We need a floor-mounted six-axis robot arm with a milling spindle, for rental firms that lease trimming and routing cells to joineries, pattern shops and plastics moulders. Their units move between sites, stand in dust and get driven into things, so wear parts and crash damage should be repairable on site. Plan on 2,000 a year. This is a mid-priced machine: cost matters, but not more than uptime.

It must carry 165 kg at the tool flange, head included, and reach 2,655 mm to the wrist centre. It works all round itself, half a turn each way, from floor level to 2.7 m. The three main axes need 110°/s, the next two 150°/s and the last 220°/s. Repeatability should be ±0.3 mm. The tool face is ISO 9409-1-125-6-M10, because customers own grippers for it. The spindle is settled: air-cooled, 4.5 kW, ISO 30, 124 mm square, about 21 kg, with tool release by air. Include a simple fixture with a clamped wooden test block. The controls stand in their own cabinet and drive 400 V motors. The arm has to be IP54. With its head it may weigh 1,350 kg, so that a small forklift can place it, and the base with its connectors must fit on a plate of 1,000 x 750 mm.

We are a foundry with a machine shop. We can hob gears but can't grind their teeth after hardening, and we have no special gear machines beyond that. Please buy in whatever needs precision we can't hold.

# The design

**What the brief asks of each joint**

The main load case is 165 kg (1,619 N) at the flange with the arm stretched level. Link masses are estimates until parts are weighed.

**1. Link lengths come from the reach.** The shoulder is 312 mm ahead of the J1 axis and 670 mm up. The upper arm is 1,075 mm, and the forearm 1,280 mm with a 225 mm rise. J2 leans 76° forward, so the wrist centre reaches 312 + 1,075 sin 76° + √(1,280² + 225²) = 2,655 mm. Straight up it reaches 670 + 1,075 + 1,300 = 3,045 mm.

**2. A spring balancer shares J2's load.**
- The payload is 2.56 m ahead of J2: 1,619 × 2.56 = 4.14 kN·m.
- The links add about 4.54 kN·m (240 kg at 0.52 m, 145 kg at 1.3 m, 65 kg at 2.3 m).
- The total is 8.7 kN·m. A 30 N·m motor through 211:1 at 85% gives 5.38 kN·m.

A counterweight 0.6 m behind the joint would need about 650 kg for the same relief, which breaks the mass limit. Two nested springs in a swinging cylinder push with about 18.7 kN at full lean on a 204 mm lever, which is about 3.8 kN·m. J2 then holds 4.9 kN·m. Its worst pose is near 50° of lean, where the springs push less: about 7.6 − 2.5 = 5.1 kN·m. The rod is also drawn out when the arm leans back, so it helps both ways.

**3. J3's motor sits on its own axis.** A parallel link from the shoulder would take 28 kg off the elbow, but it can't pass its dead centres, so it stays under 180° of travel. J3 has 242°. It needs about 3.6 kN·m, and its reducer is rated at 4.1. The upper arm stands to one side, because the wrist motors swing past it when the forearm folds back.

**4. The wrist motors stay behind the elbow.** Three motors of 9.5 kg at the wrist would add about 0.34 kN·m to J2, more than it has in hand, and their cables would cross the turning wrist. Instead, three concentric shafts (Ø60, Ø36 and Ø20) run through the forearm. J5 needs one mitre pair. J6 needs two more and three spur gears.

**5. The large ratio comes after our own gears.** Our teeth stay as hobbed and our mitre teeth are milled, so every axis ends in a bought cycloidal reducer that divides their errors. J2 and J3 drive theirs directly, with no gears of ours. At J1, 0.1 mm of backlash on the 140 mm wheel radius, divided by 41, is 0.05 mm at the flange 2.87 m out. Shims set each mitre mesh. The reducers' main bearings also carry the joints.

| Axis | Total ratio | Motor speed at rated axis speed | Continuous torque at standstill |
|---|---|---|---|
| J1 | 191 | 3,510 rpm | 3,100 N·m |
| J2 | 211 | 3,870 rpm | 5,380 N·m |
| J3 | 201 | 3,690 rpm | 4,100 N·m |
| J4 | 152 | 3,810 rpm | 980 N·m |
| J5 | 150 | 3,760 rpm | 971 N·m |
| J6 | 95 | 3,490 rpm | 572 N·m |

The motors run to 4,000 rpm. At the flange the payload loads J4 and J5 with 1,619 × 0.215 = 348 N·m.

**6. J1 is hollow, and its stop swings.** Cables rise through a Ø90 pipe on the axis, so the motor stands 170 mm aside and drives a centre gear. Above the pipe the lines twist through 180° in a 900 mm bow, and torsion cable allows 360° a metre. A fixed stop can't allow a full turn plus overrun. A dog under the turret therefore pushes a lever against one of two lugs, 3° past each end.

**7. Iron up to the elbow, aluminium for the large castings from there on.** Turret and upper arm are ductile iron and the base is grey iron. The upper arm is a box with 14 mm walls that sees under 10 MPa at mid-length from the level load, so stiffness sets its section. Elbow housing, forearm and tilt housing are aluminium A356; the smaller wrist adapter, wrist body and side plate are ductile iron. The forearm tube, Ø140 with a 10 mm wall, carries about 2.4 kN·m at its rear end: 2.4 × 10⁶ × 70 / (8.7 × 10⁶) = 19 MPa. The aluminium goes out for T6, but I count on as-cast strength only, a yield of about 80 MPa.

**8. The spindle lies at 45° to the flange.** The cutter's tip then comes within about 20 mm of the J6 axis, so turning J6 mostly re-aims the cutter instead of swinging it. Spacer, bracket and bed bolt to the standard face and come off for a gripper.

**9. From the upper arm on, the head's lines stay outside.** Four cables and two hoses slide through guide rings and three forearm holders. A bow beside the upper arm feeds J3 and J4, and two loops feed J5 and J6. They are exposed, but can be changed without opening a grease room.

**How it is made at 2,000 a year**
- Large housings: sand cast over cores and milled, with the main reducer seats finished to H7. Patterns pay at this volume, and cores give closed boxes that fabrication would need many welds for.
- Gears: 16MnCr5, turned, hobbed or milled, and case-hardened, with seats ground.
- Shafts, pins, pipe and flange: turned. Arm cover, balancer cover and connector panel: laser-cut.
- Bought: motors with brakes and absolute encoders, reducers, bearings, seals, buffers, connectors, spindle, valve and fixture parts.

**Order of assembly**
1. Stop lever, cable pipe, J1 reducer and centre gear go on the base; then the turret and J1 motor.
2. J2 reducer, upper arm and J2 motor.
3. The balancer is built in a press. Two jack screws hold its springs while three pins go in.
4. Elbow with J3; then wheels, forearm, wrist motors, shafts and J4 reducer.
5. Wrist, with its mitres shimmed on the bench; then the tool flange.
6. Milling head, harness, covers and grease. Pin gauges in reamed holes set the zeros.

**Service.** Buffers, dog and stop pads are crushed in a crash at speed and then changed. Nipples feed the balancer pins and most grease rooms; J4's and J6's have plugged ports. Four eyebolt threads in the foot sling the robot.

**Check against the brief**
- 165 kg at the flange: not shown yet. J2 holds 5.1 of its 5.38 kN·m, but on estimated link masses. The links must be weighed, and the springs made stronger if they are too heavy. The load's centre may lie about 170 mm ahead of the flange before J2 reaches its rating.
- Reach: met, 2,655 mm. Height: met, 3,045 mm, and the wrist also reaches below floor level.
- Half a turn each way: met, ±180°.
- Speeds: the ratios allow them; the fastest motor runs at 3,870 rpm. With the full load and the arm stretched out they aren't proven and are to be tested: J2 then needs up to 5.1 kN·m × 1.92 rad/s = 9.8 kW and J3 3.6 × 1.92 = 6.9 kW before losses, which their 5.5 kW motors can give only for short moves, if at all. Peak torque at speed and heating over a work cycle must be worked out first; if they fall short, both joints need larger motors.
- Repeatability ±0.3 mm: to be tested. At 2.87 m it allows J1 only ±0.36 arcmin, so the reducers' lost motion must be had from their maker and added up before release. Unground teeth are a further doubt, for noise and wear too.
- Tool face: met, six M10 on a 125 mm circle. Spindle: met, 4.5 kW, ISO 30, 124 mm square, 20.9 kg. 400 V: met by all six motors.
- IP54: to be tested. O-rings, gaskets and lip seals close the joints, except the turning gap in each reducer: its seal isn't in the model yet and must be named in the order.
- Mass: met by estimate, 1,202 kg with the head; to be confirmed by weighing.
- Base: met, about 890 x 640 mm with connectors and battery box.
- Test fixture: met, with bought parts.
- Site repair: provided for; times to be tested.
- Price: not costed; the bought parts need quotes first.

**Trade-offs still open.** With the spindle on, its rear would meet the forearm, so the controller keeps J5 within 90° of straight instead of 125°. The buyer has yet to say whether that is enough. The balancer's lid dips close over the turret's seal boss when the arm leans back, so that gap must be worked out with casting tolerances before patterns are made, and needs checking on the first castings. J2 has only about 5% of its continuous torque in hand.

design.py (build123d, millimetres) builds the pieces and their assembly, and ends with product, the parts list, where each made piece names the folder of its shop programs. Its other words: bodies: what moves as one, the first standing still; joins: how the copies of a body hold; joints: a tree, each at 0 in the pose drawn; stops: copies that meet at the end of a range; loops: pins that close a linkage; couples: gears, screws, belts and cables; followers: pushed along until they touch; springs: their two ends; order: each copy with the way it comes from, and how far; show: about six seconds of the product at work; stands: false if it is held, hung or bolted down; mounted: what a wall, door or bench holds; pushed: stays until it is moved on; yearly: how many are made in a year; spec: the ratings, loads, sizes and flows of such a product; drives: what moves each axis; tools: tool points with their payload; harnesses: wires and cables with their ends, holds and runs, cut to length; tolerances: datums, sizes and fits that matter, by piece. Part 1 of 6:

FILE: design.py
"""Six-axis industrial robot, 165 kg payload and 2655 reach, with a milling spindle and its fixture.

Each link has its own frame: X forward, Y to the robot's left, Z up, with the upper arm upright and the forearm level.
Outlines are lists of corners. A third number chamfers that corner, or rounds it if it is negative.
"""

import math
from bisect import bisect
from collections import namedtuple
from functools import cache
from itertools import accumulate

from build123d import *


# ---------------------------------------------------------------- Axes
SHOULDER_X, SHOULDER_Z = 312, 670
UPPER_ARM = 1075
ELBOW_RISE, FOREARM = 225, 1280
FLANGE_X = 215
POSE = {"J1": -18, "J2": 4, "J3": -39, "J4": 88, "J5": -60, "J6": 75}
TRAVEL = {"J1": (-180, 180), "J2": (-60, 76), "J3": (-72, 170), "J4": (-360, 360), "J5": (-125, 125), "J6": (-360, 360)}  # J3 against the upper arm: 378 against the floor
OVERRUN = {"J1": 3, "J2": 3, "J3": 3, "J5": 1}  # from the end of the travel to the stop

BASE = Rot(0, 0, -90)
TURRET = BASE * Rot(0, 0, POSE["J1"])
ARM = TURRET * Pos(SHOULDER_X, 0, SHOULDER_Z) * Rot(0, POSE["J2"], 0)
ELBOW = ARM * Pos(0, 0, UPPER_ARM) * Rot(0, -POSE["J3"], 0)
WRIST = ELBOW * Pos(FOREARM, 0, ELBOW_RISE) * Rot(POSE["J4"], 0, 0)
TILT = WRIST * Rot(0, -POSE["J5"], 0)
FLANGE = TILT * Pos(FLANGE_X, 0, 0) * Rot(POSE["J6"], 0, 0)

# ---------------------------------------------------------------- Shop standards
STOCK = 4  # left on castings for machining
DRAFT, BLEND = 1.5, 6
CLOSE_PLAY, PLAY, EASY_PLAY = 0.02, 0.04, 0.16  # off a spigot's diameter; the motors' and reducers' are close, h7
LEAD = 0.8  # lead-in chamfer
SEAT_EASE = 0.02  # within H7, on the seats of motors, reducers and sliding bearing rings
CORD, GASKET_T, SQUEEZED = 3, 1, 0.8  # O-rings and gaskets, and what is left of their thickness
GASKET_GAP = SQUEEZED * GASKET_T
Screw = namedtuple("Screw", "pitch core clear head key sink")
METRIC = {3: Screw(0.5, 2.5, 3.4, 5.5, 2.5, 6.5), 4: Screw(0.7, 3.3, 4.5, 7, 3, 8), 5: Screw(0.8, 4.2, 5.5, 8.5, 4, 10), 6: Screw(1, 5, 6.6, 10, 5, 11), 8: Screw(1.25, 6.8, 9, 13, 6, 15),
          10: Screw(1.5, 8.5, 11, 16, 8, 18), 12: Screw(1.75, 10.2, 13.5, 18, 10, 20), 16: Screw(2, 14, 17.5, 24, 14, 26), 20: Screw(2.5, 17.5, 22, 30, 17, 33), 24: Screw(3, 21, 25, 36, 19, 40)}
PLAIN_WASHER = {10: (10.5, 20, 2), 12: (13, 24, 2.5)}  # ISO 7089
Bolts = namedtuple("Bolts", "m length grip spots")  # the heads bear at grip above the joint face
Cut = namedtuple("Cut", "kind name on d depth spots above cored")  # a machined feature, from above its plane to depth below it
Gear = namedtuple("Gear", "module teeth")
CENTRE = ((0, 0),)
WAYS = {"+X": (1, 0, 0), "-X": (-1, 0, 0), "+Y": (0, 1, 0), "-Y": (0, -1, 0), "+Z": (0, 0, 1), "-Z": (0, 0, -1)}


def facing(way, x=0, y=0, z=0):
    """The plane through a point that looks along an axis; its x runs along X, or along Y if it looks along X."""
    return Plane((x, y, z), x_dir=WAYS["+Y" if "X" in way else "+X"], z_dir=WAYS[way])


def flipped(on):
    return Plane(on.origin, x_dir=on.x_dir, z_dir=-on.z_dir)


def moved(place, on):
    return Plane(place * on.location)


def spun(on, angle):
    return Plane(on.location * Rot(0, 0, angle))


def polar(radius, angle):
    return radius * math.cos(math.radians(angle)), radius * math.sin(math.radians(angle))


def circle_of(d, count, first=0):
    return [polar(d / 2, first + 360 * k / count) for k in range(count)]


def clusters(d, count, step, first=90):
    """Three arcs of holes, which lie between a reducer's three crankshafts."""
    return [polar(d / 2, first + 120 * k + step * (i - (count - 1) / 2)) for k in range(3) for i in range(count)]


def corners_of(w, h, corner=0, x=0, y=0):
    return [(x + i * w / 2, y + j * h / 2, corner)[:3 if corner else 2] for i, j in ((-1, -1), (1, -1), (1, 1), (-1, 1))]


def faced(name, on, d, cored=0, above=STOCK + 2):
    """An open face: round, or (length, width)."""
    return [Cut("face", name, on, d, 0, CENTRE, above, cored)]


def seat(name, on, d, depth, cored=0):
    """A fitted bore with a lead-in."""
    return [Cut("seat", name, on, d, depth, CENTRE, 0, cored)]


def spigot_seat(name, on, d, depth, cored=0):
    return seat(name, on, d + SEAT_EASE, depth, cored)


def motor_bore(name, on, wall):
    """A large motor's seat, cut through the wall in one holding with its reducer's."""
    d = LARGE.pilot + SEAT_EASE
    return recess(name, on.offset(wall), d, wall + STOCK + 1, 100, above=1) + [Cut("mouth", name, flipped(on), d, 2 * LEAD, CENTRE, 0, 0)]


def grooved(on, ring_bore):
    return [Cut("groove", f"O-ring {ring_bore} x {CORD}", on, ring_bore + CORD, SQUEEZED * CORD, CENTRE, 0, 0)]


def recess(name, on, d, depth, cored=0, above=0, spots=CENTRE):
    return [Cut("recess", name, on, d, depth, spots, above, cored)]


def drilled(name, on, spots, d, depth):
    return [Cut("drill", name, on, d, depth, spots, 0, 0)]


def reamed(name, on, spots, d, depth):
    return [Cut("ream", name, on, d, depth, spots, 0, 0)]


def threaded(name, on, spots, m, depth):
    return [Cut("tap", name, on, m, depth, spots, 0, 0)]


def tapped(name, on, bolts):
    """The threads under a joint face."""
    return threaded(name, on, bolts.spots, bolts.m, math.ceil(bolts.length - bolts.grip + 2 * METRIC[bolts.m].pitch))


def cleared(name, on, bolts, sunk=0):
    """The clearance holes over a joint face, with their counterbores."""
    top, size = on.offset(bolts.grip), METRIC[bolts.m]
    return (recess(name, top, size.sink, 0, above=sunk, spots=bolts.spots) if sunk else []) + drilled(name, top, bolts.spots, size.clear, bolts.grip)


def grease_way(on, spot, wall):
    """A drilling into a grease room, tapped for a nipple or a plug."""
    return drilled("grease port", on, [spot], METRIC[PORT].core, wall) + threaded("grease port", on, [spot], PORT, 12)


def ported(on, spot, wall):
    """The same, spot-faced."""
    return recess("grease port", on, 18, 0, above=STOCK + 2, spots=[spot]) + grease_way(on, spot, wall)


def zero_holes(*planes):
    """Each joint has one on either side. A gauge with two pins enters both only where the axis stands at zero"""
    return [cut for on in planes for cut in reamed("zero hole", on, CENTRE, 6, 8)]


def journal(size):
    return (BEARINGS[size][0] + (-CLOSE_PLAY if size in INNER_SLIDES else TIGHT)) / 2


def housing(size):
    return (BEARINGS[size][1] + (-TIGHT if size in INNER_SLIDES else SEAT_EASE)) / 2


def needle_seat(name):
    return (NEEDLE_BEARINGS[name][1] - NEEDLE_TIGHT) / 2


BEARINGS = {"6915": (75, 105, 16), "6914": (70, 100, 16), "6910": (50, 72, 12), "6906": (30, 47, 9), "6806": (30, 42, 7), "6805": (25, 37, 7), "6004": (20, 42, 12), "6812": (60, 78, 10), "6201": (12, 32, 10), "6830": (150, 190, 20), "NA4906": (30, 47, 17)}
TIGHT = 0.011  # k5 or N7: one ring of each bearing is pressed on the bench, and the other slides into its place
INNER_SLIDES, SEALED = ("6812", "6201", "NA4906"), ("6915", "6914", "6910", "6906", "6805", "NA4906")
NEEDLE_BEARINGS = {"Mitre": (25, 37, 17), "Cross": (25, 32, 12)}  # DIN 617 and 618, without inner rings: they carry the far ends of the J6 mitre gear and the cross shaft, on hardened and ground steel
NEEDLE_TIGHT = 0.025  # within N6: the press fit holds their rings against a shoulder
LIP_SEALS = {"Pipe": (100, 120, 12), "Forearm": (75, 95, 10), "Sun": (36, 52, 7), "Adapter": (48, 65, 10), "Mitre": (28, 40, 7), "Tilt": (60, 72, 8)}  # DIN 3760
SEAL_TIGHT = 0.08  # on a seal's outside diameter
SHIM_T = 0.5  # behind each mitre gear; picked from 0.3 to 0.7 to set the mesh
PORT = 6  # thread of the grease nipples and outlet plugs
GROOVE_W = 4
FACE_RINGS = {"Pipe": 100, "J1 carrier": 345, "J2 carrier": 100, "J3 carrier": 165, "J4 carrier": 133, "J5 carrier": 66, "Forearm": 200, "Neck": 145}  # bores of the O-rings in the joint faces
DOWEL, DOWEL_LENGTH = 10, 20
SHANK_TIGHT = 0.02  # p6 in H7: a diamond pin's shank is pressed in, so that its relief can't turn
DOWEL_POSITION = 0.02  # diameter of the zone for a round dowel's hole

# ---------------------------------------------------------------- Servo motors: z = 0 on the flange face, the shaft toward +z
Motor = namedtuple("Motor", "square body flange pilot length cap shaft shaft_end key key_rise rotor cap_ring bolts")
LARGE = Motor(174, 172, 18, 114.3, 240, 48, 32, 55, 10, 3, 92, 120, Bolts(12, 35, 18, circle_of(200, 4, 45)))
SMALL = Motor(130, 118, 14, 110, 140, 38, 22, 50, 6, 2.5, 66, 85, Bolts(8, 25, 14, circle_of(145, 4, 45)))
SHAFT_SHOULDER, DRAW_THREAD = 8, 8
SOCKET_BACK, SOCKET_RISE, ENCODER_RISE = 20, 16, 12  # the power socket, from the rear of the case and over its side; the encoder's, over the cap
WASHER_T, J1_WASHER_T = 2, 4
PINION_WASHER, PINION_SINK = (8.4, 28, 6), 4  # the wrist pinions are drawn against their shoulders with 20 kN
ENCODER_D, ENCODER_H, CAP_FLANGE_T = 62, 18, 10

# ---------------------------------------------------------------- Cycloidal reducers: z = 0 on the case's joint face, the output toward +z
Reducer = namedtuple("Reducer", "flange flange_t body body_t spigot spigot_t carrier face bore ratio dowel case_bolts out_bolts")
R1 = Reducer(480, 55, 440, 77, 420, 5, 380, 85, 140, 41, (0, 105), Bolts(12, 70, 48, [polar(225, a) for a in (*range(30, 166, 15), 210, 225, 240, 300)]), Bolts(16, 100, 74, clusters(300, 4, 20)))
R2 = Reducer(360, 15, 300, 78, 296, 30, 260, 88, 60, 211, (0, -80), Bolts(12, 35, 15, circle_of(328, 16, 11.25)), Bolts(16, 55, 30, clusters(220, 6, 16)))
R3 = Reducer(306, 47, 250, 48, 250, 34, 236, 54, 60, 201, (0, -100), Bolts(12, 55, 33, circle_of(280, 16, 11.25)), Bolts(16, 120, 94, clusters(200, 6, 18)))
R4 = Reducer(216, 24, 178, 43, 160, 14, 146, 50, 66, 39, (0, -59), Bolts(8, 45, 24, circle_of(193, 12, 15)), Bolts(10, 25, 11, clusters(118, 3, 24)))
R5 = Reducer(204, 14, 168, 33, 160, 20, 130, 40, 30, 57, (0, -48), Bolts(8, 30, 14, circle_of(186, 12, 15)), Bolts(10, 25, 10, clusters(96, 3, 25)))
R6 = Reducer(206, 14, 160, 39, 130, 8, 120, 46, 30, 41, polar(50, 210), Bolts(8, 30, 14, [polar(93, 45 + 90 * k + a) for k in range(4) for a in (-8, 8)]), Bolts(8, 20, 7, clusters(100, 3, 19, 30)))
R6_FLATS, R6_PORT = 170, (facing("-Y", 0, -R6.body / 2, 19), (0, 0), 20)

# ---------------------------------------------------------------- Cable saddles: z = 0 on the seat, the cables along y
SADDLE_T, SADDLE_W, SADDLE_LENGTH = 2, 30, 100
TRUNK_SADDLE, WIDE_SADDLE, NARROW_SADDLE = (44, 41), (36, 31), (30, 28)  # clear span and height
SADDLE_BOLTS = Bolts(6, 12, SADDLE_T, [(-41, 0), (41, 0)])
MOUNT_H, MOUNT_BOLT = 12, Bolts(5, 10, 2.5, CENTRE)  # screw-on mounts for cable ties


def mount_seat(on):
    return recess("tie mount seat", on, 25, 0, above=STOCK) + tapped("tie mount screw", on, MOUNT_BOLT)


def saddle_seat(on):
    return recess("saddle seat", on, SADDLE_LENGTH + 8, 0, above=STOCK + 2) + tapped("saddle screws", on, SADDLE_BOLTS)


# ---------------------------------------------------------------- Base
DECK_UNDER = 355  # the turret's joint face
BASE_TOP = DECK_UNDER - R1.face
PILOT_DEPTH = 4
FOOT, FOOT_T = corners_of(720, 640, -70), 36
BASE_CONE = [(0, 30), (312, 30), (296, 50, -20), (252, 225, -60), (248, BASE_TOP + PILOT_DEPTH + STOCK), (0, BASE_TOP + PILOT_DEPTH + STOCK)]
BASE_ROOM = [(0, -STOCK), (280, -STOCK), (278, 45, -30), (233, 227, -25), (42, 229, -10), (41, BASE_TOP + 10), (0, BASE_TOP + 10)]
BASE_RIB, BASE_RIB_T, BASE_RIB_ANGLES = [(245, 30), (385, 30), (385, 45, -10), (245, 225)], 22, (41, 139, 221, 319)
BOX_BACK, BOX_FRONT, BOX_W, BOX_H, BOX_WALL = -480, -150, 360, 245, 14
WINDOW_W, WINDOW_H, WINDOW_Z = 280, 160, 125
ANCHORS, ANCHOR_D = corners_of(650, 440) + corners_of(520, 570), 24
PIPE_D, PIPE_BORE, PIPE_FLANGE, PIPE_FLANGE_T, PIPE_LENGTH = 100, 90, 136, 8, 184
PIPE = [(PIPE_BORE / 2, 0, 1.5), ((PIPE_FLANGE - EASY_PLAY) / 2, 0, 0.5), ((PIPE_FLANGE - EASY_PLAY) / 2, PIPE_FLANGE_T, 0.5), (PIPE_D / 2, PIPE_FLANGE_T), (PIPE_D / 2, PIPE_LENGTH, 1.5), (PIPE_BORE / 2, PIPE_LENGTH, 2)]
PIPE_ON, PIPE_BOLTS = facing("+Z", z=BASE_TOP - PIPE_FLANGE_T), Bolts(6, 20, PIPE_FLANGE_T, circle_of(118, 4, 45))
PANEL_ON, PANEL, PANEL_T = facing("-X", BOX_BACK, 0, WINDOW_Z), corners_of(324, 204, -10), 5
PANEL_BOLTS = Bolts(6, 16, PANEL_T, corners_of(302, 182) + [(0, -91), (0, 91)])
Inlet = namedtuple("Inlet", "flange cutout bolts")
SMALL_INLET, LARGE_INLET = Inlet((80, 44), (52, 34), Bolts(4, 8, 4, corners_of(70, 32))), Inlet((140, 44), (112, 35), Bolts(4, 8, 4, corners_of(130, 32)))  # sizes 6B and 24B to EN 175301-801
INLETS = {"power": (LARGE_INLET, facing("+Z", -65, -40, PANEL_T)), **{name: (SMALL_INLET, spun(facing("+Z", x, -38, PANEL_T), 90)) for name, x in (("spindle", 45), ("signal", 108))}}
BATTERY_AT, BATTERY_W, BATTERY_H, BATTERY_DEPTH = (-48, 40), 154, 72, 42
BATTERY_BOLTS = Bolts(4, 8, 4, corners_of(166, 50))
AIR_AT, FUSE_AT, BULKHEAD = [(75, 28), (75, 58)], (118, 24), 12  # air to release the tool, and to seal the spindle's nose
EARTH_SCREW, FRAME_EARTH_SCREW = Bolts(5, 6, 1, [(118, 58)]), Bolts(5, 8, 1, CENTRE)
PARTITION_X, PARTITION_PAD = -262, (160, 180)  # a wall shuts the connector box off from the room under the cable pipe
GLAND_ON, GLAND_HOLE, GLAND_FLANGE, GLAND_LENGTH = facing("-X", PARTITION_X, 0, WINDOW_Z), 64, 84, 22
GLAND_BOLTS, TRUNK_D = Bolts(6, 16, 6, corners_of(66, 66)), 42
FRAME_EARTH_ON = facing("-X", PARTITION_X, -62, 62)
DRAIN = corners_of(70, 32, -8)  # a notch in the foot, by which that room drains
LIFT_EYES = corners_of(360, 580)  # four M20 eyebolts go in here to sling the robot
Gasket = namedtuple("Gasket", "outside window bolts")
PANEL_GASKET = Gasket(PANEL, corners_of(WINDOW_W, WINDOW_H, -12), PANEL_BOLTS)
# J1 makes a full turn, so its stop swings: a dog under the turret pushes the lever against one lug or the other
DOG_R, DOG_D, DOG_LENGTH, DOG_THREAD, DOG_STUD = 280, 46, 100, 24, 36
LEVER_ON, LEVER_LENGTH, LEVER_W, LEVER_T = facing("+Z", -425, 0, BOX_H + 4), 143, 44, 25
DOG_REACH = Vector(*polar(DOG_R, 180 - OVERRUN["J1"])) - Vector(LEVER_ON.origin.X, 0)
LEVER_SWING = round(math.degrees(math.atan2(DOG_REACH.Y, DOG_REACH.X) + math.asin((DOG_D + LEVER_W) / 2 / DOG_REACH.length)), 1)
LEVER_LUG_AT, LEVER_LUG = 108, 44
LEVER_PIVOT, LEVER_THREAD, LEVER_STUD = 16, 12, 18  # ISO 7379
LEVER_CUTS = reamed("pivot", Plane.XY.offset(LEVER_T), CENTRE, LEVER_PIVOT, LEVER_T + 6)
DOG = [(0, -DOG_LENGTH), (DOG_D / 2, -DOG_LENGTH, 1), (DOG_D / 2, 0, 0.5), (10, 0), (10, 6), (DOG_THREAD / 2, 6), (DOG_THREAD / 2, DOG_STUD, 2), (0, DOG_STUD)]
DOG_CUTS = drilled("tommy bar", facing("+Y", 0, DOG_D / 2, -65), CENTRE, 12, DOG_D)
J1_SEAT = facing("+Z", z=BASE_TOP)
BASE_CUTS = [
    *faced("foot", facing("-Z", -62), (860, 650)),
    *faced("top", J1_SEAT.offset(PILOT_DEPTH), 504, 80),
    *spigot_seat("carrier seat", J1_SEAT.offset(PILOT_DEPTH), R1.carrier, PILOT_DEPTH, 80),
    *seat("pipe seat", J1_SEAT, PIPE_FLANGE, PIPE_FLANGE_T, 80),
    *recess("anchor faces", facing("+Z", z=FOOT_T), 44, 2, above=1, spots=ANCHORS),
    *drilled("anchor holes", facing("+Z", z=FOOT_T - 2), ANCHORS, ANCHOR_D, FOOT_T - 2),
    *tapped("carrier bolts", J1_SEAT, R1.out_bolts),
    *tapped("pipe screws", PIPE_ON, PIPE_BOLTS),
    *grooved(PIPE_ON, FACE_RINGS["Pipe"]),
    *reamed("dowel", J1_SEAT, [R1.dowel], DOWEL, 12),
    *recess("eyebolt faces", facing("+Z", z=FOOT_T), 42, 2, above=1, spots=LIFT_EYES),
    *recess("lever seat", LEVER_ON, 64, 0, above=STOCK + 1),
    *faced("gland face", facing("-X", PARTITION_X, 0, PARTITION_PAD[1] / 2), (PARTITION_PAD[0] + 8, PARTITION_PAD[1] + 8)),
    *faced("panel face", PANEL_ON, (380, 260), above=8),
]
BASE_HOLES = [
    *tapped("panel screws", PANEL_ON, PANEL_BOLTS),
    *tapped("gland screws", GLAND_ON, GLAND_BOLTS),
    *tapped("earth screw", FRAME_EARTH_ON, FRAME_EARTH_SCREW),
    *threaded("eyebolts", facing("+Z", z=FOOT_T - 2), LIFT_EYES, 20, FOOT_T + 4),
    *threaded("lever screw", LEVER_ON, CENTRE, LEVER_THREAD, LEVER_STUD + 4),
    *zero_holes(facing("-Y", 0, -250, 255)),
]

# ---------------------------------------------------------------- J1 gearing
J1_PINION, J1_WHEEL = Gear(2.5, 24), Gear(2.5, 112)
J1_OFFSET = J1_PINION.module * (J1_PINION.teeth + J1_WHEEL.teeth) / 2
GEAR_ROOM_TOP, PAD_TOP = 400, 440
CENTRE_BEARING = BEARINGS["6830"]
SUN_D, SUN_BORE, SUN_ON = 138, 104, facing("+Z", z=377)
SUN_BOLTS = Bolts(6, 25, 14, circle_of(121, 6))
CENTRE_GEAR_W = 20
J1_MOTOR = facing("-Z", 0, -J1_OFFSET, PAD_TOP)


def tip(gear):
    return gear.module * (gear.teeth / 2 + 1)


CENTRE_GEAR = [(SUN_BORE / 2, 0), ((SUN_D + PLAY) / 2, 0), ((SUN_D + PLAY) / 2, -3, 0.5), (tip(J1_WHEEL), -3, 0.5), (tip(J1_WHEEL), CENTRE_GEAR_W - 3, 0.5), (80, CENTRE_GEAR_W - 3), (80, 23),
               (journal("6830"), 23), (journal("6830"), 43, LEAD), (67, 43, 0.5), (67, SUN_BOLTS.grip), (SUN_BORE / 2, SUN_BOLTS.grip)]
J1_PINION_LENGTH, PINION_FACE = 59, 22

# ---------------------------------------------------------------- Balancer: z = 0 at the trunnions, the rod toward +z
BALANCER_Y, TRUNNION_X, TRUNNION_Z = 150, -300, 620
CRANK, CRANK_ANGLE = 205, 185  # the rod pin about J2
PIN_X, PIN_Z = polar(CRANK, CRANK_ANGLE)
PIN_REACH = Vector(SHOULDER_X - TRUNNION_X, SHOULDER_Z - TRUNNION_Z) + Vector(*polar(CRANK, CRANK_ANGLE - POSE["J2"]))
BALANCER = TURRET * Plane((TRUNNION_X, BALANCER_Y, TRUNNION_Z), x_dir=(0, 1, 0), z_dir=(PIN_REACH.X, 0, PIN_REACH.Y)).location
ROD = BALANCER * Pos(0, 0, PIN_REACH.length)  # z = 0 at the rod pin
CAN_R, CAN_BORE, CAN_FRONT, CAN_BACK, CAN_BOSS = 125, 228, 240, -345, 136
CAN_FLANGE = [(side * x, side * y, *edge) for side in (1, -1) for x, y, *edge in ((0, -129), (78, -127, -25), (127, -78, -25), (127, 78, -25), (78, 127, -25))]
CAN_FLANGE_T, LID_T = 30, 25
LID_BOLTS = Bolts(10, 35, 14, [polar(131, 45 + 90 * k + a) for k in range(4) for a in (-9, 9)])
END_COVER_D, END_COVER_T, END_HOLE = 140, 3, 80
END_BOLTS = Bolts(6, 12, END_COVER_T, circle_of(116, 4, 45))
ROD_D, ROD_THREAD, EYE_R, EYE_W, EYE_NECK, ROD_LENGTH = 40, 24, 38, 40, 78, 605
GUIDE_D, GUIDE_FLANGE_R, GUIDE_FLANGE_T, ROD_PLAY = 60, 47, 14, 0.08
GUIDE_BOLTS, WIPER = Bolts(6, 25, GUIDE_FLANGE_T, circle_of(78, 4, 45)), (ROD_D - ROD_PLAY, 50, 5)
GUIDE = [(ROD_D / 2, -90, 1), ((GUIDE_D - PLAY) / 2, -90, 1), ((GUIDE_D - PLAY) / 2, 0), (GUIDE_FLANGE_R, 0, 0.5), (GUIDE_FLANGE_R, GUIDE_FLANGE_T, 0.5),
         (WIPER[1] / 2, GUIDE_FLANGE_T, 0.5), (WIPER[1] / 2, GUIDE_FLANGE_T - WIPER[2]), (ROD_D / 2, GUIDE_FLANGE_T - WIPER[2], 0.5)]
GUIDE_PORT = (facing("+Y", 0, GUIDE_FLANGE_R, 4.5), (0, 0), 28)
GUIDE_HOLES = [*cleared("screws", Plane.XY, GUIDE_BOLTS), *grease_way(*GUIDE_PORT)]
ROD_TAIL = 54
ROD_OUTLINE = [(0, -ROD_TAIL), (12, -ROD_TAIL, 2), (12, -6), (9.5, -6), (9.5, 0), ((ROD_D - ROD_PLAY) / 2, 0, 1),
               ((ROD_D - ROD_PLAY) / 2, ROD_LENGTH, 1), (9.5, ROD_LENGTH), (9.5, ROD_LENGTH + 6), (12, ROD_LENGTH + 6), (12, ROD_LENGTH + 32, 2), (0, ROD_LENGTH + 32)]
SPRING_PLATE_T = 20
SPRING_PLATE = [(12.5, -SPRING_PLATE_T, 0.5), (107, -SPRING_PLATE_T, 6), (107, 0, 1), (61, 0), (61, 14, 2), (21, 14, 0.5), (21, 0), (12.5, 0)]
SPRING_FOOT = PIN_REACH.length - EYE_NECK - ROD_LENGTH
LID_PILOT = 5
SPRING_FITTED = round(CAN_FRONT - LID_PILOT - SPRING_FOOT, 2)
Spring = namedtuple("Spring", "wire outer coils free")
OUTER_SPRING, INNER_SPRING = Spring(22, 214, 9.5, 640), Spring(17, 160, 13, 650)  # together 8 kN with the arm upright and 19 kN at full lean
JACK_SPOTS, JACK_THREAD, JACK_LENGTH = circle_of(116, 2), 12, 45  # under the cover: two set screws push the spring plate on while the pins go in or out, and are then turned back flush
EYE_LOCK_ON, EYE_LOCK, EYE_LOCK_LENGTH = facing("+Y", 0, EYE_W / 2 + 2, 18 - EYE_NECK), 8, 10  # a set screw keeps the rod from unscrewing
THRUST_T, THRUST_SUNK, EYE_SPACER_T, END_PLAY = 4, 2, 7, 0.2
EYE_SPACER = [(15.1, 0, 0.5), (23, 0, 0.5), (23, EYE_SPACER_T, 0.5), (15.1, EYE_SPACER_T, 0.5)]
PIVOT_BEARING = BEARINGS["NA4906"]
TRUNNION_DEPTH = THRUST_SUNK + PIVOT_BEARING[2]
PIN_D, CAP_D, CAP_T = 40, 88, 8
NIPPLE_WELL, NIPPLE_Z = 16, 1  # the grease nipple lies sunk in the cap
CAP_BOLTS = Bolts(6, 20, CAP_T, circle_of(68, 4, 45))
BRACKET_FACE = 183  # either side of the balancer
TRUNNION_ON = [facing(way, TRUNNION_X, BALANCER_Y + side * BRACKET_FACE, TRUNNION_Z) for way, side in (("+Y", 1), ("-Y", -1))]
CAN_PIVOTS = [facing("+X", CAN_BOSS), facing("-X", -CAN_BOSS)]
CAN_MOUTH, CAN_END = facing("+Z", z=CAN_FRONT), facing("-Z", z=CAN_BACK)
CAN_CUTS = [
    *faced("mouth", CAN_MOUTH, 310, 210, above=8),
    *seat("lid seat", CAN_MOUTH, CAN_BORE, LID_PILOT + 1, 210),
    *tapped("lid bolts", CAN_MOUTH, LID_BOLTS),
    *faced("end", CAN_END, 156, END_HOLE),
    *tapped("cover screws", CAN_END, END_BOLTS),
    *threaded("jack bolts", CAN_END, JACK_SPOTS, JACK_THREAD, 24),
    *[cut for on in CAN_PIVOTS for cut in faced("pivot boss", on, 90) + seat("bearing seat", on, 2 * housing("NA4906"), TRUNNION_DEPTH) + recess("relief", on.offset(-TRUNNION_DEPTH), 40, 1)],
]
CAN_EYE_ON = facing("+Y", 0, CAN_R + 16, -20)  # for an eyebolt, over the centre of gravity
CAN_HOLES = threaded("eyebolt", CAN_EYE_ON, CENTRE, 12, 21)
LID_CUTS = [
    *faced("front", facing("+Z", z=LID_T), 310),
    *seat("guide seat", facing("+Z", z=LID_T), GUIDE_D, LID_T + LID_PILOT + STOCK + 1, 48),
    *cleared("lid bolts", Plane.XY, LID_BOLTS, LID_T - LID_BOLTS.grip),
    *tapped("guide screws", facing("+Z", z=LID_T), GUIDE_BOLTS),
    *faced("spring face", facing("-Z", z=-LID_PILOT), 244),
    Cut("spigot", "pilot", facing("-Z"), 310, 0, CENTRE, LID_PILOT, CAN_BORE - EASY_PLAY),
]
EYE_CUTS = [*[cut for way, x in (("+X", 1), ("-X", -1)) for cut in faced("side", facing(way, x * EYE_W / 2, 0, -24), (84, 130), above=2.5)], *faced("end", facing("-Z", z=-EYE_NECK), (60, 56), above=7),
            *seat("bearing seat", facing("+X", EYE_W / 2), 2 * housing("NA4906"), EYE_W + 1), *threaded("rod thread", facing("-Z", z=-EYE_NECK), CENTRE, ROD_THREAD, 37)]
EYE_LOCK_CUTS = threaded("set screw", EYE_LOCK_ON, CENTRE, EYE_LOCK, EYE_LOCK_LENGTH + 4)

# ---------------------------------------------------------------- Turret
DECK_LOW, DECK_TOP, DECK_R = 365, 415, 305
DECK_TAIL = [(-385, -110, -50), (0, -110), (135, 200), (135, 350, -30), (-385, 350, -18)]
RING_R, RING_BACK, RING_FACE = 195, -97, 12
MOTOR_GAP, RING_FLOOR = 70, 38  # from a reducer's joint face to its motor's, and to the wall between; the motor's threads end blind in that wall
J2_CASE, J2_MOTOR = facing("+Y", SHOULDER_X, RING_FACE, SHOULDER_Z), facing("+Y", SHOULDER_X, RING_FACE - MOTOR_GAP, SHOULDER_Z)
RING = [(0, RING_BACK - RING_FACE), (RING_R - 3, RING_BACK - RING_FACE, -14), (RING_R, STOCK, -5), (0, STOCK)]
RING_ROOM = [(0, -125), (170, -125), (162, -MOTOR_GAP - 2, -14), (53, -MOTOR_GAP - 2), (53, -RING_FLOOR), (142, -RING_FLOOR, -6), (144, 15), (0, 15)]
PEDESTAL = [(DECK_LOW + 5, 120, 290, -135, 62, 4), (DECK_TOP, 112, 335, -150, 62, 4), (450, 118, 365, -118, 24, 5), (500, 122, 405, -97, 9, 7), (560, 123, 455, -92, 8, 8), (640, 124, 485, -88, 6, 8)]
PEDESTAL_WALL, PEDESTAL_WINDOW = 20, corners_of(110, 42, -16, 232, 450)
BRACKET_T, BRACKET_OFF = 48, 163  # thickness at the trunnion, and middle from the balancer's
OUTER_BRACKET = [(-378, DECK_TOP - 10), (120, DECK_TOP - 10), (116, 470, -20), (-50, 480, -120), (-352, 735, -58)]
INNER_BRACKET = [(-378, DECK_TOP - 10), (-112, DECK_TOP - 10), (-165, 590, -80), (-352, 735, -58)]
LUG_ANGLE, LUG_R, LUG_W, LUG_Y, LUG_END = 34, 228, 50, -32, -56  # the arm's stop lug
BUFFER_D, ELBOW_BUFFER_D, BUFFER_H, BUFFER_STUD = 50, 40, 15, 10  # a run into a stop at speed crushes its buffer, dog or pad, which is then changed
BUFFER_BOSS = [(60, 70, 16, 0), (62, 80, 26, 28), (66, 40, 92, 85)]  # sections: width, height, inward, back
BUFFER_ON = [moved(Pos(SHOULDER_X, LUG_Y, SHOULDER_Z) * Rot(0, LUG_ANGLE + end + side * OVERRUN["J2"], 0), facing(way, side * (LUG_W / 2 + BUFFER_H), 0, LUG_R)) for end, side, way in zip(TRAVEL["J2"], (-1, 1), ("+X", "-X"))]
TURRET_SADDLE_SEATS = [facing("-Y", -225, -35, 555), spun(facing("+Y", -255, 338, 485), 90), spun(facing("+Y", 30, 348, 420), 90)]
LIFT_PAD = facing("+Y", -120, 353, DECK_LOW + 21)  # takes a bracket that locks J1 in transport
DOG_ON = facing("-Z", DOG_R, 0, DECK_UNDER)
CHEEK_ON, CHEEK_THREADS = moved(Pos(0, 340, 450) * Rot(1.1, 0, 0), facing("+Y")), [(-150, 0), (-110, 0), (-70, 0), (-335, -30), (-335, -70)]  # for the user's equipment
TURRET_MOUNTS = [spun(facing("-Y", 0, -261, 429), 90)]
TURRET_PORTS = [(facing("+Z", z=DECK_TOP), (-140, -110), 19), (flipped(J2_MOTOR), (0, 112), 35), (facing("+Z", z=DECK_TOP), (10, 188), 19)]  # J1 in, J2 in, J1 out
TURRET_CUTS = [
    *faced("J1 face", facing("-Z", z=DECK_UNDER), 500, 400),
    *recess("dog seat", DOG_ON, DOG_D + 12, 0, above=STOCK + 1),
    *spigot_seat("J1 case seat", facing("-Z", z=DECK_UNDER), R1.spigot, R1.spigot_t + 2, 400),
    *recess("bearing mouth", facing("-Z", z=GEAR_ROOM_TOP), 210, 0, 160, above=2),
    *seat("centre bearing seat", facing("-Z", z=GEAR_ROOM_TOP), 2 * housing("6830"), CENTRE_BEARING[2], 160),
    *recess("motor pad", facing("+Z", 0, -J1_OFFSET, PAD_TOP), 248, 0, 100, above=STOCK + 1),
    *recess("seal boss", facing("+Z", z=PAD_TOP), 196, 0, 100, above=STOCK + 1),
    *spigot_seat("J1 motor seat", flipped(J1_MOTOR), LARGE.pilot, 8, 100),
    *seat("seal seat", facing("+Z", z=PAD_TOP), *LIP_SEALS["Pipe"][1:], 100),
    *tapped("J1 motor bolts", flipped(J1_MOTOR), LARGE.bolts),
    *cleared("J1 case bolts", facing("+Z", z=DECK_UNDER), R1.case_bolts, 14),
    *faced("J2 face", J2_CASE, 2 * RING_R + 4, 280),
    *spigot_seat("J2 case seat", J2_CASE, R2.spigot, R2.spigot_t + 1, 280),
    *tapped("J2 case bolts", J2_CASE, R2.case_bolts),
    *recess("J2 motor face", flipped(J2_MOTOR), 256, 0, 100, above=STOCK),
    *motor_bore("J2 motor bore", J2_MOTOR, MOTOR_GAP - RING_FLOOR),
    *tapped("J2 motor bolts", flipped(J2_MOTOR), LARGE.bolts),
    *[cut for on in TRUNNION_ON for cut in recess("cap face", on, CAP_D + 4, 0, above=8) + seat("trunnion bore", on, PIN_D, BRACKET_T) + tapped("cap screws", on, CAP_BOLTS)],
    *faced("transport pad", LIFT_PAD, (130, 50), above=7),
    *threaded("transport bolts", LIFT_PAD, [(-40, 0), (40, 0)], 16, 28),
    *[cut for on in TURRET_MOUNTS for cut in mount_seat(on)],
    *[cut for on in TURRET_SADDLE_SEATS for cut in saddle_seat(on)],
    *[cut for port in TURRET_PORTS for cut in grease_way(*port)],
]
TURRET_HOLES = [
    *[cut for on in BUFFER_ON for cut in threaded("buffer", on, CENTRE, BUFFER_STUD, 18)],
    *threaded("stop dog", DOG_ON, CENTRE, DOG_THREAD, DOG_STUD + 5),
    *threaded("equipment", CHEEK_ON, CHEEK_THREADS, 10, 16),
    *zero_holes(facing("-Y", 0, -DECK_R, DECK_LOW + 15), facing("+X", SHOULDER_X + RING_R, -5, SHOULDER_Z)),
]

# ---------------------------------------------------------------- Upper arm: rows of z, rear, front, inner, outer, fullness
ARM_PARTING, ARM_WALL = 178, 14
ARM_ROWS = [(-70, -164, 164, 40, 186, 9), (40, -176, 178, 35, 212, 9), (150, -150, 166, 34, 242, 9), (260, -128, 150, 36, 252, 9), (400, -112, 144, 45, 255, 9), (560, -100, 148, 74, 257, 9),
            (700, -96, 158, 119, 260, 9), (780, -98, 150, 135, 262, 9), (880, -116, 132, 156, 265, 9), (960, -140, 143, 164, 267, 9), (1050, -160, 160, 166, 267, 9)]
ARM_ROOM_ROWS = slice(2, 10)
ARM_FRAME = Plane((0, 0, 0), x_dir=(0, 0, 1), z_dir=(0, 1, 0))
J3_FACE = 110  # the elbow housing's joint face
J2_OUT, J3_OUT = facing("+Y", y=RING_FACE + R2.face), facing("+Y", 0, J3_FACE + R3.face, UPPER_ARM)
SHOULDER_BOSS = [(0, 30), (188, 30, -4), (192, ARM_PARTING), (191, 196, -12), (0, 196)]
SHOULDER_SKIRT = [(0, 20), (178, 20), (175, 93, -8), (0, 93)]  # the room round the J2 reducer
SHOULDER_DISH = [(0, 132), (136, 132, -8), (143, 280), (0, 280)]
ELBOW_BOSS = [(0, 157), (171, 157, -4), (172, ARM_PARTING), (169, 272, -14), (0, 272)]
ELBOW_DISH = [(0, 260), (122, 260, -5), (128, 280), (0, 280)]
DISH_HUB_R, DISH_HUB_BORE, DISH_RIB_W, SHOULDER_RIB_H, ELBOW_RIB_H = 46, 62, 18, 40, 11
ELBOW_POCKET = [(0, 150), (80, 150), (77, 240, -12), (0, 240)]
ELBOW_GALLERY = [(122, 180, -10), (156, 180, -10), (154, 250, -10), (122, 250, -10)]
ROD_LUG = [(-120, -125), (-120, 140), (-278, -24, -48)]
ROD_LUG_Y, ROD_SLOT_W, ROD_SLOT_FLOOR = (98, 210), 52, 153
ROD_PIN_ON = facing("+Y", PIN_X, ROD_LUG_Y[1] - STOCK, PIN_Z)
CABLE_X, TROUGH_W = 25, 56
TROUGH = [(275, 262), (400, 208, -150), (660, 208, -150), (790, 270), (790, 300), (275, 300)]  # z, y
ARM_COVER_ON, ARM_COVER, ARM_COVER_T = facing("+Y", CABLE_X, 260, 530), (112, 230), 3
ARM_COVER_BOLTS = Bolts(6, 12, ARM_COVER_T, corners_of(88, 200))
CORE_HOLES, CORE_HOLE_D = (440, 620), 44
ARM_SADDLE_SEATS = [facing("+Y", CABLE_X, 256, 235), facing("+Y", CABLE_X, 268, 825)]
ELBOW_LUG_R, ELBOW_LUG_W, ELBOW_LUG_T, ELBOW_LUG_Y = 196, 68, 34, 84  # J3's stop lug, on the inner face
ARM_BOSSES = [facing("+Y", x, y, z) for x, y, z in ((108, 256, 300), (108, 258, 375), (-52, 263, 720), (108, 263, 720), (-52, 265, 775))]  # for the user's equipment
ARM_EYE_ON = facing("+Z", 0, 215, UPPER_ARM + 171.5)  # for an eyebolt
ARM_RING_ON = moved(Pos(133, 218, 860) * Rot(0, -7.5, 0), spun(facing("+X"), 90))
ARM_HOLES = [
    *threaded("guide ring", ARM_RING_ON, CENTRE, MOUNT_BOLT.m, 7.5),
    *[cut for on in ARM_BOSSES for cut in threaded("equipment", on, CENTRE, 8, 10)],
    *threaded("eyebolt", ARM_EYE_ON, CENTRE, 16, 28),
    *zero_holes(facing("+X", 189, 48), facing("-X", -172, 169, UPPER_ARM)),
]
ARM_PORTS = [(J2_OUT.offset(R2.out_bolts.grip), (0, 0), 31), (J3_OUT.offset(R3.out_bolts.grip), (0, 0), 20)]  # J2 out, J3 out
ARM_CUTS = [
    *recess("J2 face", flipped(J2_OUT).offset(PILOT_DEPTH), 310, 0, above=STOCK),
    *spigot_seat("J2 carrier seat", flipped(J2_OUT).offset(PILOT_DEPTH), R2.carrier, PILOT_DEPTH),
    *faced("J3 face", flipped(J3_OUT).offset(PILOT_DEPTH), 346, 150),
    *spigot_seat("J3 carrier seat", flipped(J3_OUT).offset(PILOT_DEPTH), R3.carrier, PILOT_DEPTH, 150),
    *[cut for on, unit in ((J2_OUT, R2), (J3_OUT, R3)) for cut in reamed("dowel", flipped(on), [(0, -unit.dowel[1])], DOWEL, 12)],
    *cleared("J2 bolts", J2_OUT, R2.out_bolts, STOCK),
    *cleared("J3 bolts", J3_OUT, R3.out_bolts, STOCK),
    *recess("cap face", ROD_PIN_ON, CAP_D + 4, 0, above=STOCK + 1),
    *seat("pin bore", ROD_PIN_ON, PIN_D, 34),
    *recess("pin end bore", ROD_PIN_ON.offset(-78), PIVOT_BEARING[0], 32),
    *tapped("cap screws", ROD_PIN_ON, CAP_BOLTS),
    *faced("cover pad", ARM_COVER_ON, (ARM_COVER[0] + 20, ARM_COVER[1] + 20)),
    *tapped("cover screws", ARM_COVER_ON, ARM_COVER_BOLTS),
    *[cut for on in ARM_SADDLE_SEATS for cut in faced("saddle pad", on, (SADDLE_LENGTH + 20, SADDLE_W + 20), above=11) + tapped("saddle screws", on, SADDLE_BOLTS)],
    *[cut for port in ARM_PORTS for cut in ported(*port)],
]

# ---------------------------------------------------------------- Elbow housing and the wrist drives
J3_CASE, J3_MOTOR = facing("+Y", y=J3_FACE), facing("+Y", y=J3_FACE - MOTOR_GAP)
ELBOW_DISC = [(0, 2 - MOTOR_GAP), (128, 2 - MOTOR_GAP, -6), (146, -40, -10), (171, -36, -8), (170, STOCK), (0, STOCK)]
ELBOW_DISC_ROOM = [(0, -80), (52, -80), (53, -RING_FLOOR), (119, -RING_FLOOR, -3), (121, 15), (0, 15)]
WEB_TOP = 212
ELBOW_WEB, ELBOW_WEB_Y = [(10, 100), (90, -80), (192, 14, -60), (194, 200), (135, WEB_TOP), (44, WEB_TOP, -12)], (44, 104)
WEB_FLARE, WEB_FLARE_FOOT = [(87, -1), (112, 1), (123, 5), (128, 11)], 96  # x, growth: the web widens into the motor plate, half as much on the side of J6's motor
GUSSET_TOP, ELBOW_BLEND = 125, 10
ELBOW_GUSSET, ELBOW_GUSSET_X = [(-100, GUSSET_TOP), (-100, 94, -20), (60, -4), (60, GUSSET_TOP)], (134, 166)  # y, z: it stands across the web, under the motor plate
WEB_ROOM, WEB_WALL = [(44, 110), (120, 4), (160, 4, -8), (182, 28, -8), (182, 86, -8), (124, 94, -12), (120, 198, -8), (60, 198, -8)], 15  # the web is a box
WEB_CORE_HOLES = [(facing("-Y", 88, ELBOW_WEB_Y[0], 174), 28), (facing("+Y", 170, ELBOW_WEB_Y[1], 75), 18)]
ELBOW_BUFFER_ON = [moved(Rot(0, 90 + end + side * OVERRUN["J3"], 0), facing(way, ELBOW_LUG_R, ELBOW_LUG_Y, -side * (ELBOW_LUG_W / 2 + BUFFER_H))) for end, side, way in zip(TRAVEL["J3"], (-1, 1), ("-Z", "+Z"))]
MOTOR_PLATE_X, MOTOR_PLATE_T, GEAR_CASE_X = 130, 22, 300
MOTOR_PLATE = corners_of(270, 270, -14, -20)
GEAR_CASE_ROWS = [(138, -130, 130, -111, 151, 8), (200, -126, 128, -112, 149, 6), (255, -120, 124, -116, 142, 4.2), (284, -118, 120, -118, 126, 2.6)]  # x, bottom, top, left, right, fullness
GEAR_CASE_FRAME, GEAR_CASE_WALL = facing("-Y", z=ELBOW_RISE), 10
GEAR_CASE_MOUTH = 190
WRIST_PINION = Gear(2, 22)
WHEELS = {"J4": Gear(2, 86), "J5": Gear(2, 58), "J6": Gear(2, 51)}
MOTOR_ANGLE = {"J4": 142.5, "J5": 55, "J6": 244}  # round the forearm's axis, from the left
SOCKET_ANGLE = {"J1": 180, "J2": 90, "J3": 90, "J4": 180, "J5": 270, "J6": 180}
WHEEL_X, WHEEL_W = {"J4": 221, "J5": 189, "J6": 164}, 20
TAIL_ON, TAIL_BOSS_D = facing("+X", WHEEL_X["J6"] - 3, 0, ELBOW_RISE), 56  # a wave spring behind the bearing here takes the play out of the stack of wheels
TAIL_SPRING = (32, 36.6, 3)
FOREARM_ON = facing("+X", GEAR_CASE_X, 0, ELBOW_RISE)
FOREARM_FLANGE_T = 20
FOREARM_BOLTS, FOREARM_DOWEL = Bolts(12, 45, FOREARM_FLANGE_T + PLAIN_WASHER[12][2], circle_of(230, 12, 15)), (0, -115)
WRIST_MOTOR = {axis: moved(Pos(0, *polar(wheel.module * (wheel.teeth + WRIST_PINION.teeth) / 2, MOTOR_ANGLE[axis])), facing("+X", MOTOR_PLATE_X, 0, ELBOW_RISE)) for axis, wheel in WHEELS.items()}
PINION_LENGTH = {axis: x + WHEEL_W + 1 - MOTOR_PLATE_X - SHAFT_SHOULDER for axis, x in WHEEL_X.items()}
SHELF_ON, SHELF_T = facing("-Z", 235, 2, 96), 5
SHELF_TIES = [(12, -126), (12, 42)]
SHELF, SHELF_BOLTS = corners_of(64, 210, -10, 0, -41), Bolts(6, 12, SHELF_T, corners_of(14, 40, 0, -6))
ELBOW_MOUNTS, GUIDE_RING_ON = [spun(facing("-Y", 141, -154, 130), 90)], spun(facing("+Z", 286, 0, ELBOW_RISE + 131), 20)
ELBOW_PORTS = [(facing("+Z", 215, 0, ELBOW_RISE + 125), (0, 0), 14), (flipped(J3_MOTOR.offset(2)), (0, -105), 33), (facing("-Z", 190, -60, ELBOW_RISE - 125), (0, 0), 23)]  # gear case in, J3 in, gear case out
ELBOW_CUTS = [
    *recess("J3 face", J3_CASE, 346, 0, 230, above=STOCK + 1),
    *spigot_seat("J3 case seat", J3_CASE, R3.spigot, R3.spigot_t + 1, 230),
    *tapped("J3 case bolts", J3_CASE, R3.case_bolts),
    *faced("J3 motor face", spun(flipped(J3_MOTOR), 90), (262, LARGE.square + 10)),
    *motor_bore("J3 motor bore", J3_MOTOR, MOTOR_GAP - RING_FLOOR),
    *tapped("J3 motor bolts", flipped(J3_MOTOR), LARGE.bolts),
    *faced("forearm face", FOREARM_ON, 276, 170, above=8),
    *spigot_seat("forearm seat", FOREARM_ON, GEAR_CASE_MOUTH, 12, 170),
    *tapped("forearm bolts", FOREARM_ON, FOREARM_BOLTS),
    *grooved(FOREARM_ON, FACE_RINGS["Forearm"]),
    *recess("tail boss", TAIL_ON, TAIL_BOSS_D + 4, 0, above=3),
    *seat("tail bearing seat", TAIL_ON, 2 * housing("6805"), BEARINGS["6805"][2] + TAIL_SPRING[2]),
    *reamed("dowel", FOREARM_ON, [FOREARM_DOWEL], DOWEL, 10),
    *faced("motor plate", facing("-X", MOTOR_PLATE_X, -20, ELBOW_RISE + 70), (280, 140)),
    *faced("motor plate", spun(facing("-X", MOTOR_PLATE_X, -62, ELBOW_RISE - 40), 90), (200, 200)),
    *[cut for on in WRIST_MOTOR.values() for cut in spigot_seat("motor seat", flipped(on), SMALL.pilot, 8, 96) + tapped("motor bolts", flipped(on), SMALL.bolts)],
    *recess("shelf pad", SHELF_ON, 70, 0, above=STOCK),
    *[cut for on in (*ELBOW_MOUNTS, GUIDE_RING_ON) for cut in mount_seat(on)],
    *[cut for port in ELBOW_PORTS[::2] for cut in ported(*port)],
    *grease_way(*ELBOW_PORTS[1]),
]
ELBOW_HOLES = [
    *tapped("shelf screws", SHELF_ON, SHELF_BOLTS),
    *[cut for on in ELBOW_BUFFER_ON for cut in threaded("buffer", on, CENTRE, BUFFER_STUD, 18)],
    *threaded("equipment", facing("+Z", MOTOR_PLATE_X + MOTOR_PLATE_T / 2, 0, ELBOW_RISE + 135), [(0, y) for y in (-20, 8, 84)], 8, 10),
    *zero_holes(facing("-X", -171, J3_FACE - 15)),
]

# The J4 wheel runs in two spaced bearings in the forearm, and each other wheel in the next larger one; the three shafts float on involute splines
SPLINES = {"J4": Gear(2, 27), "J5": Gear(1.25, 26), "J6": Gear(1, 17)}


def minor(spline):
    """The radius of a hub's bore before it is broached."""
    return spline.module * (spline.teeth / 2 - 0.75)


def wheel_rim(axis):
    return [(tip(WHEELS[axis]), 0, 0.5), (tip(WHEELS[axis]), WHEEL_W, 0.5)]


WHEEL_OUTLINES = {
    "J4": [(minor(SPLINES["J4"]), 25), (32.5, 25), (32.5, 24), (housing("6910"), 24), (housing("6910"), 0, 0.5), *wheel_rim("J4"), (42, WHEEL_W), (42, 29),
           (journal("6915"), 29), (journal("6915"), 45), (37, 46), (37, 69), (journal("6914"), 69), (journal("6914"), 85, LEAD), (minor(SPLINES["J4"]), 85, 0.5)],
    "J5": [(minor(SPLINES["J5"]), 11), (21, 11), (21, 9), (housing("6906"), 9), (housing("6906"), 0, 0.5), *wheel_rim("J5"), (28, WHEEL_W), (28, 32),
           (journal("6910"), 32), (journal("6910"), 56, LEAD), (minor(SPLINES["J5"]), 56, 0.5)],
    "J6": [(minor(SPLINES["J6"]), -10, 0.5), (journal("6805"), -10, LEAD), (journal("6805"), -3), (14, -3), (14, 0), *wheel_rim("J6"),
           (17, WHEEL_W), (17, 25), (journal("6906"), 25), (journal("6906"), 34, LEAD), (minor(SPLINES["J6"]), 34, 0.5)],
}
Shaft = namedtuple("Shaft", "d bore rear front spline neck")  # rear, front: the shoulders, from J3
SHAFTS = {"J4": Shaft(60, 42, 306.2, 939.8, 26, 17), "J5": Shaft(36, 24, 245.2, 1109.8, 18, 13), "J6": Shaft(20, 0, 198.2, 1142.8, 17, 10)}

# ---------------------------------------------------------------- Forearm: z = 0 on its rear flange
FOREARM_LENGTH, TUBE_R = 700, 70

J4_CASE = facing("+X", GEAR_CASE_X + FOREARM_LENGTH, 0, ELBOW_RISE)
COLLAR_R, COLLAR_END, FRONT_FLANGE_R = 59, -50, 109  # the collar carries the J4 wheel's rear bearing
FOREARM_SEAL_Z = 650  # a wall with a lip seal shuts the J4 reducer's grease off from the tube
FOREARM_SKIN = [(0, COLLAR_END - 6), (44, COLLAR_END - 6), (COLLAR_R + 3, COLLAR_END - 4), (COLLAR_R + 3, -15), (99, -11.6), (99, -5), (130, -1.6, -3), (130, 21.5, -3), (100, 25, -10), (88, 44, -20), (77, 58, -10), (77, 76, -4),
                (TUBE_R, 82, -6), (TUBE_R, 636, -25), (FRONT_FLANGE_R, 666, -8), (FRONT_FLANGE_R, FOREARM_LENGTH + 1.6), (70, FOREARM_LENGTH + 5.5), (0, FOREARM_LENGTH + 5.5)]
FOREARM_ROOM = [(0, COLLAR_END - 20), (45, COLLAR_END - 20), (45, 20, -10), (60, 60, -30), (60, FOREARM_SEAL_Z - 10, -8), (41, FOREARM_SEAL_Z - 6), (41, FOREARM_SEAL_Z + 11),
                (76, FOREARM_SEAL_Z + 13, -12), (76, FOREARM_LENGTH + 20), (0, FOREARM_LENGTH + 20)]
HOLDER_Z, HOLDER_PAD = (170, 330, 490), 88
HOLDER_W, HOLDER_T, HOLDER_H, HOLDER_BORE = 70, 26, 22, 28  # one half
HOLDER_ON = [facing("+Y", 0, HOLDER_PAD, z) for z in HOLDER_Z]
HOLDER_BOLTS = Bolts(6, 50, 2 * HOLDER_H - 6, [(-22, 0), (22, 0)])
SPIGOT_R, J4_SEAT_R, FOREARM_SEAL_R = (GEAR_CASE_MOUTH - PLAY) / 2, (R4.spigot + SEAT_EASE) / 2, LIP_SEALS["Forearm"][1] / 2
FOREARM_TURNING = [
    [(0, COLLAR_END - 10), (135, COLLAR_END - 10), (135, 0), (SPIGOT_R, 0), (SPIGOT_R, -10, LEAD), (COLLAR_R, -10), (COLLAR_R, COLLAR_END, LEAD),
     (housing("6915"), COLLAR_END, LEAD), (housing("6915"), -13), (housing("6914"), -10), (housing("6914"), 6), (0, 6)],
    [(102, FOREARM_FLANGE_T), (135, FOREARM_FLANGE_T), (135, 30), (102, 30)],
    [(0, FOREARM_SEAL_Z), (FOREARM_SEAL_R, FOREARM_SEAL_Z), (FOREARM_SEAL_R, FOREARM_SEAL_Z + 10), (FOREARM_SEAL_R + 3, FOREARM_SEAL_Z + 15), (FOREARM_SEAL_R + 3, FOREARM_LENGTH - R4.spigot_t - 1),
     (J4_SEAT_R, FOREARM_LENGTH - R4.spigot_t - 1), (J4_SEAT_R, FOREARM_LENGTH, LEAD), (115, FOREARM_LENGTH), (115, FOREARM_LENGTH + 10), (0, FOREARM_LENGTH + 10)],
]
FOREARM_PORT = (facing("-X", -FRONT_FLANGE_R, 0, FOREARM_LENGTH - 22), (0, 0), 35)  # J4 in; plugged flush, as the lines wind over it
FOREARM_CUTS = [
    *drilled("flange bolts", facing("-Z"), FOREARM_BOLTS.spots, METRIC[FOREARM_BOLTS.m].clear, FOREARM_FLANGE_T),
    *reamed("dowel", facing("-Z"), [(0, -FOREARM_DOWEL[1])], DOWEL, 12),
    *tapped("J4 case bolts", facing("+Z", z=FOREARM_LENGTH), R4.case_bolts),
    *grease_way(*FOREARM_PORT),
    *zero_holes(facing("+Y", 0, FRONT_FLANGE_R, FOREARM_LENGTH - 12)),
    *[cut for on in HOLDER_ON for cut in faced("holder pad", on, (76, 40)) + tapped("holder screws", on, HOLDER_BOLTS)],
]

# ---------------------------------------------------------------- Wrist: the origin is the wrist centre
J4_OUT = facing("+X", GEAR_CASE_X + FOREARM_LENGTH + R4.face - FOREARM)
ADAPTER_R, ADAPTER_T, SNOUT_D, SNOUT_END = 95, 22, 88, 178
ADAPTER_SEAL_Z = SNOUT_END - 35
ADAPTER = [(30, 0), (R4.carrier / 2, 0), (R4.carrier / 2, -PILOT_DEPTH, LEAD), (ADAPTER_R, -PILOT_DEPTH, 1), (ADAPTER_R, ADAPTER_T, 1), ((SNOUT_D - PLAY) / 2, ADAPTER_T), ((SNOUT_D - PLAY) / 2, 34, LEAD),
           (40, 34), (40, SNOUT_END, LEAD), (housing("6910"), SNOUT_END, LEAD), (housing("6910"), SNOUT_END - 24),
           (LIP_SEALS["Adapter"][1] / 2, SNOUT_END - 24, LEAD), (LIP_SEALS["Adapter"][1] / 2, ADAPTER_SEAL_Z), (30, ADAPTER_SEAL_Z)]
ADAPTER_PORT = (moved(Rot(0, 0, 157.5), facing("+X", ADAPTER_R, 0, 8)), (0, 0), 66)  # J4 out
ADAPTER_MOUNTS = [moved(Rot(0, 0, angle), spun(facing("+X", ADAPTER_R, 0, 9), skew)) for angle, skew in ((0, 10), (67.5, -40))]  # for the head's cables and its hose, between the neck bolts
ADAPTER_HOLES = [*grease_way(*ADAPTER_PORT), *[cut for on in ADAPTER_MOUNTS for cut in tapped("tie mount screw", on, MOUNT_BOLT)], *zero_holes(facing("+Y", 0, ADAPTER_R, 8))]
NECK_ON, NECK_BOLTS = J4_OUT.offset(ADAPTER_T), Bolts(8, 30, 16, circle_of(168, 16, 11.25))
ADAPTER_CUTS = [*cleared("carrier bolts", Plane.XY, R4.out_bolts, ADAPTER_T - R4.out_bolts.grip), *tapped("neck bolts", facing("+Z", z=ADAPTER_T), NECK_BOLTS), *reamed("dowel", facing("-Z"), [(0, -R4.dowel[1])], DOWEL, 12)]
NECK = [(0, -6), (39, -6), (ADAPTER_R, -0.5), (ADAPTER_R, 17, -3), (60, 23, -12), (50, 55, -60), (50, -NECK_ON.origin.X), (0, -NECK_ON.origin.X)]
NECK_ROOM = [(0, -20), (40, -20), (40, 12), (42.5, 16), (42.5, 182, -4), (29, 184), (29, 198), (0, 198)]
J5_CASE = facing("-Y", y=-78)
JOURNAL_D, JOURNAL_FROM, JOURNAL_TO = 55.03, 52, 75
JOURNAL_SLEEVE = (55, 2 * journal("6812"), 25)  # hardened and ground, for the bearing and the seal's lip
KNUCKLE = [(0, -84), (74, -84), (104, -80), (104, -48, -16), (60, -43, -10), (57, 53, -6), (34, 55), (34, 77), (0, 80)]  # about +Y
KNUCKLE_ROOM = [(0, -100), (76, -100), (76, -59), (44, -56, -4), (44, -20, -8), (31, -5, -8), (31, 31, -3), (0, 31)]
CROSS_BEARING_Y, CROSS_LIP_Y, CROSS_NEEDLE_Y, CROSS_BORE = 34, 58, 73, 29
LEG_Z = 87
PAD_X, PAD_Z, PAD_W, PAD_T, PAD_BACK = -174, 62, 35, 10, 9  # J5's stops: the tilt housing's leg lands on their slanted noses
PAD_ON, PAD_BOLTS = [facing("+Z", PAD_X, 0, PAD_Z), facing("-Z", PAD_X, 0, -PAD_Z)], Bolts(8, 20, PAD_T, [(0, -9), (0, 9)])
PAD_SLANT = TRAVEL["J5"][1] + OVERRUN["J5"] - 90
PAD_NOSE = [(PAD_Z + z) * -math.tan(math.radians(PAD_SLANT)) - (LEG_Z - 0.7) / math.cos(math.radians(PAD_SLANT)) - PAD_X for z in (0, PAD_T)]
KNUCKLE_PORT = (facing("+Z", 0, -26, 60), (0, 0), 18)  # J5 out
WRIST_BODY_HOLES = [*[cut for on in PAD_ON for cut in tapped("pad screws", on, PAD_BOLTS)], *grease_way(*KNUCKLE_PORT), *zero_holes(facing("+Z", 0, 38, 58))]
WRIST_BODY_CUTS = [
    *faced("neck face", flipped(NECK_ON), 196, 76, above=8),
    *seat("snout seat", flipped(NECK_ON), SNOUT_D, 16, 76),
    *grooved(flipped(NECK_ON), FACE_RINGS["Neck"]),
    Cut("back", "bolt face", flipped(NECK_ON).offset(-NECK_BOLTS.grip), 200, 10, CENTRE, 0, 150),
    *drilled("neck bolts", flipped(NECK_ON), NECK_BOLTS.spots, METRIC[NECK_BOLTS.m].clear, NECK_BOLTS.grip),
    *faced("J5 face", J5_CASE, 214, 148, above=8),
    *spigot_seat("J5 case seat", J5_CASE, R5.spigot, R5.spigot_t + 1, 100),
    *recess("bearing mouth", facing("-Y", y=CROSS_BEARING_Y), 50, 0, above=STOCK),
    *seat("cross bearing seat", facing("-Y", y=CROSS_BEARING_Y), 2 * housing("6004"), CROSS_LIP_Y - CROSS_BEARING_Y),
    *seat("needle bearing seat", facing("-Y", y=CROSS_LIP_Y), 2 * needle_seat("Cross"), CROSS_NEEDLE_Y - CROSS_LIP_Y),
    *tapped("J5 case bolts", J5_CASE, R5.case_bolts),
    *faced("journal end", facing("+Y", y=JOURNAL_TO), 76),
    Cut("spigot", "journal", facing("+Y", y=JOURNAL_FROM), 120, 0, CENTRE, JOURNAL_TO - JOURNAL_FROM, JOURNAL_D),
    *recess("shaft way", facing("+Y", y=JOURNAL_TO), CROSS_BORE, JOURNAL_TO - CROSS_NEEDLE_Y + 1),
]

# Mitre gears: z from the apex toward the hub
Mitre = namedtuple("Mitre", "module teeth face")
LARGE_MITRE, SMALL_MITRE, MITRE_BACKLASH = Mitre(3, 25, 12), Mitre(3, 16, 9), 0.05
MITRE_SEAL_Z, MITRE_NEEDLE_Z = 58, 134
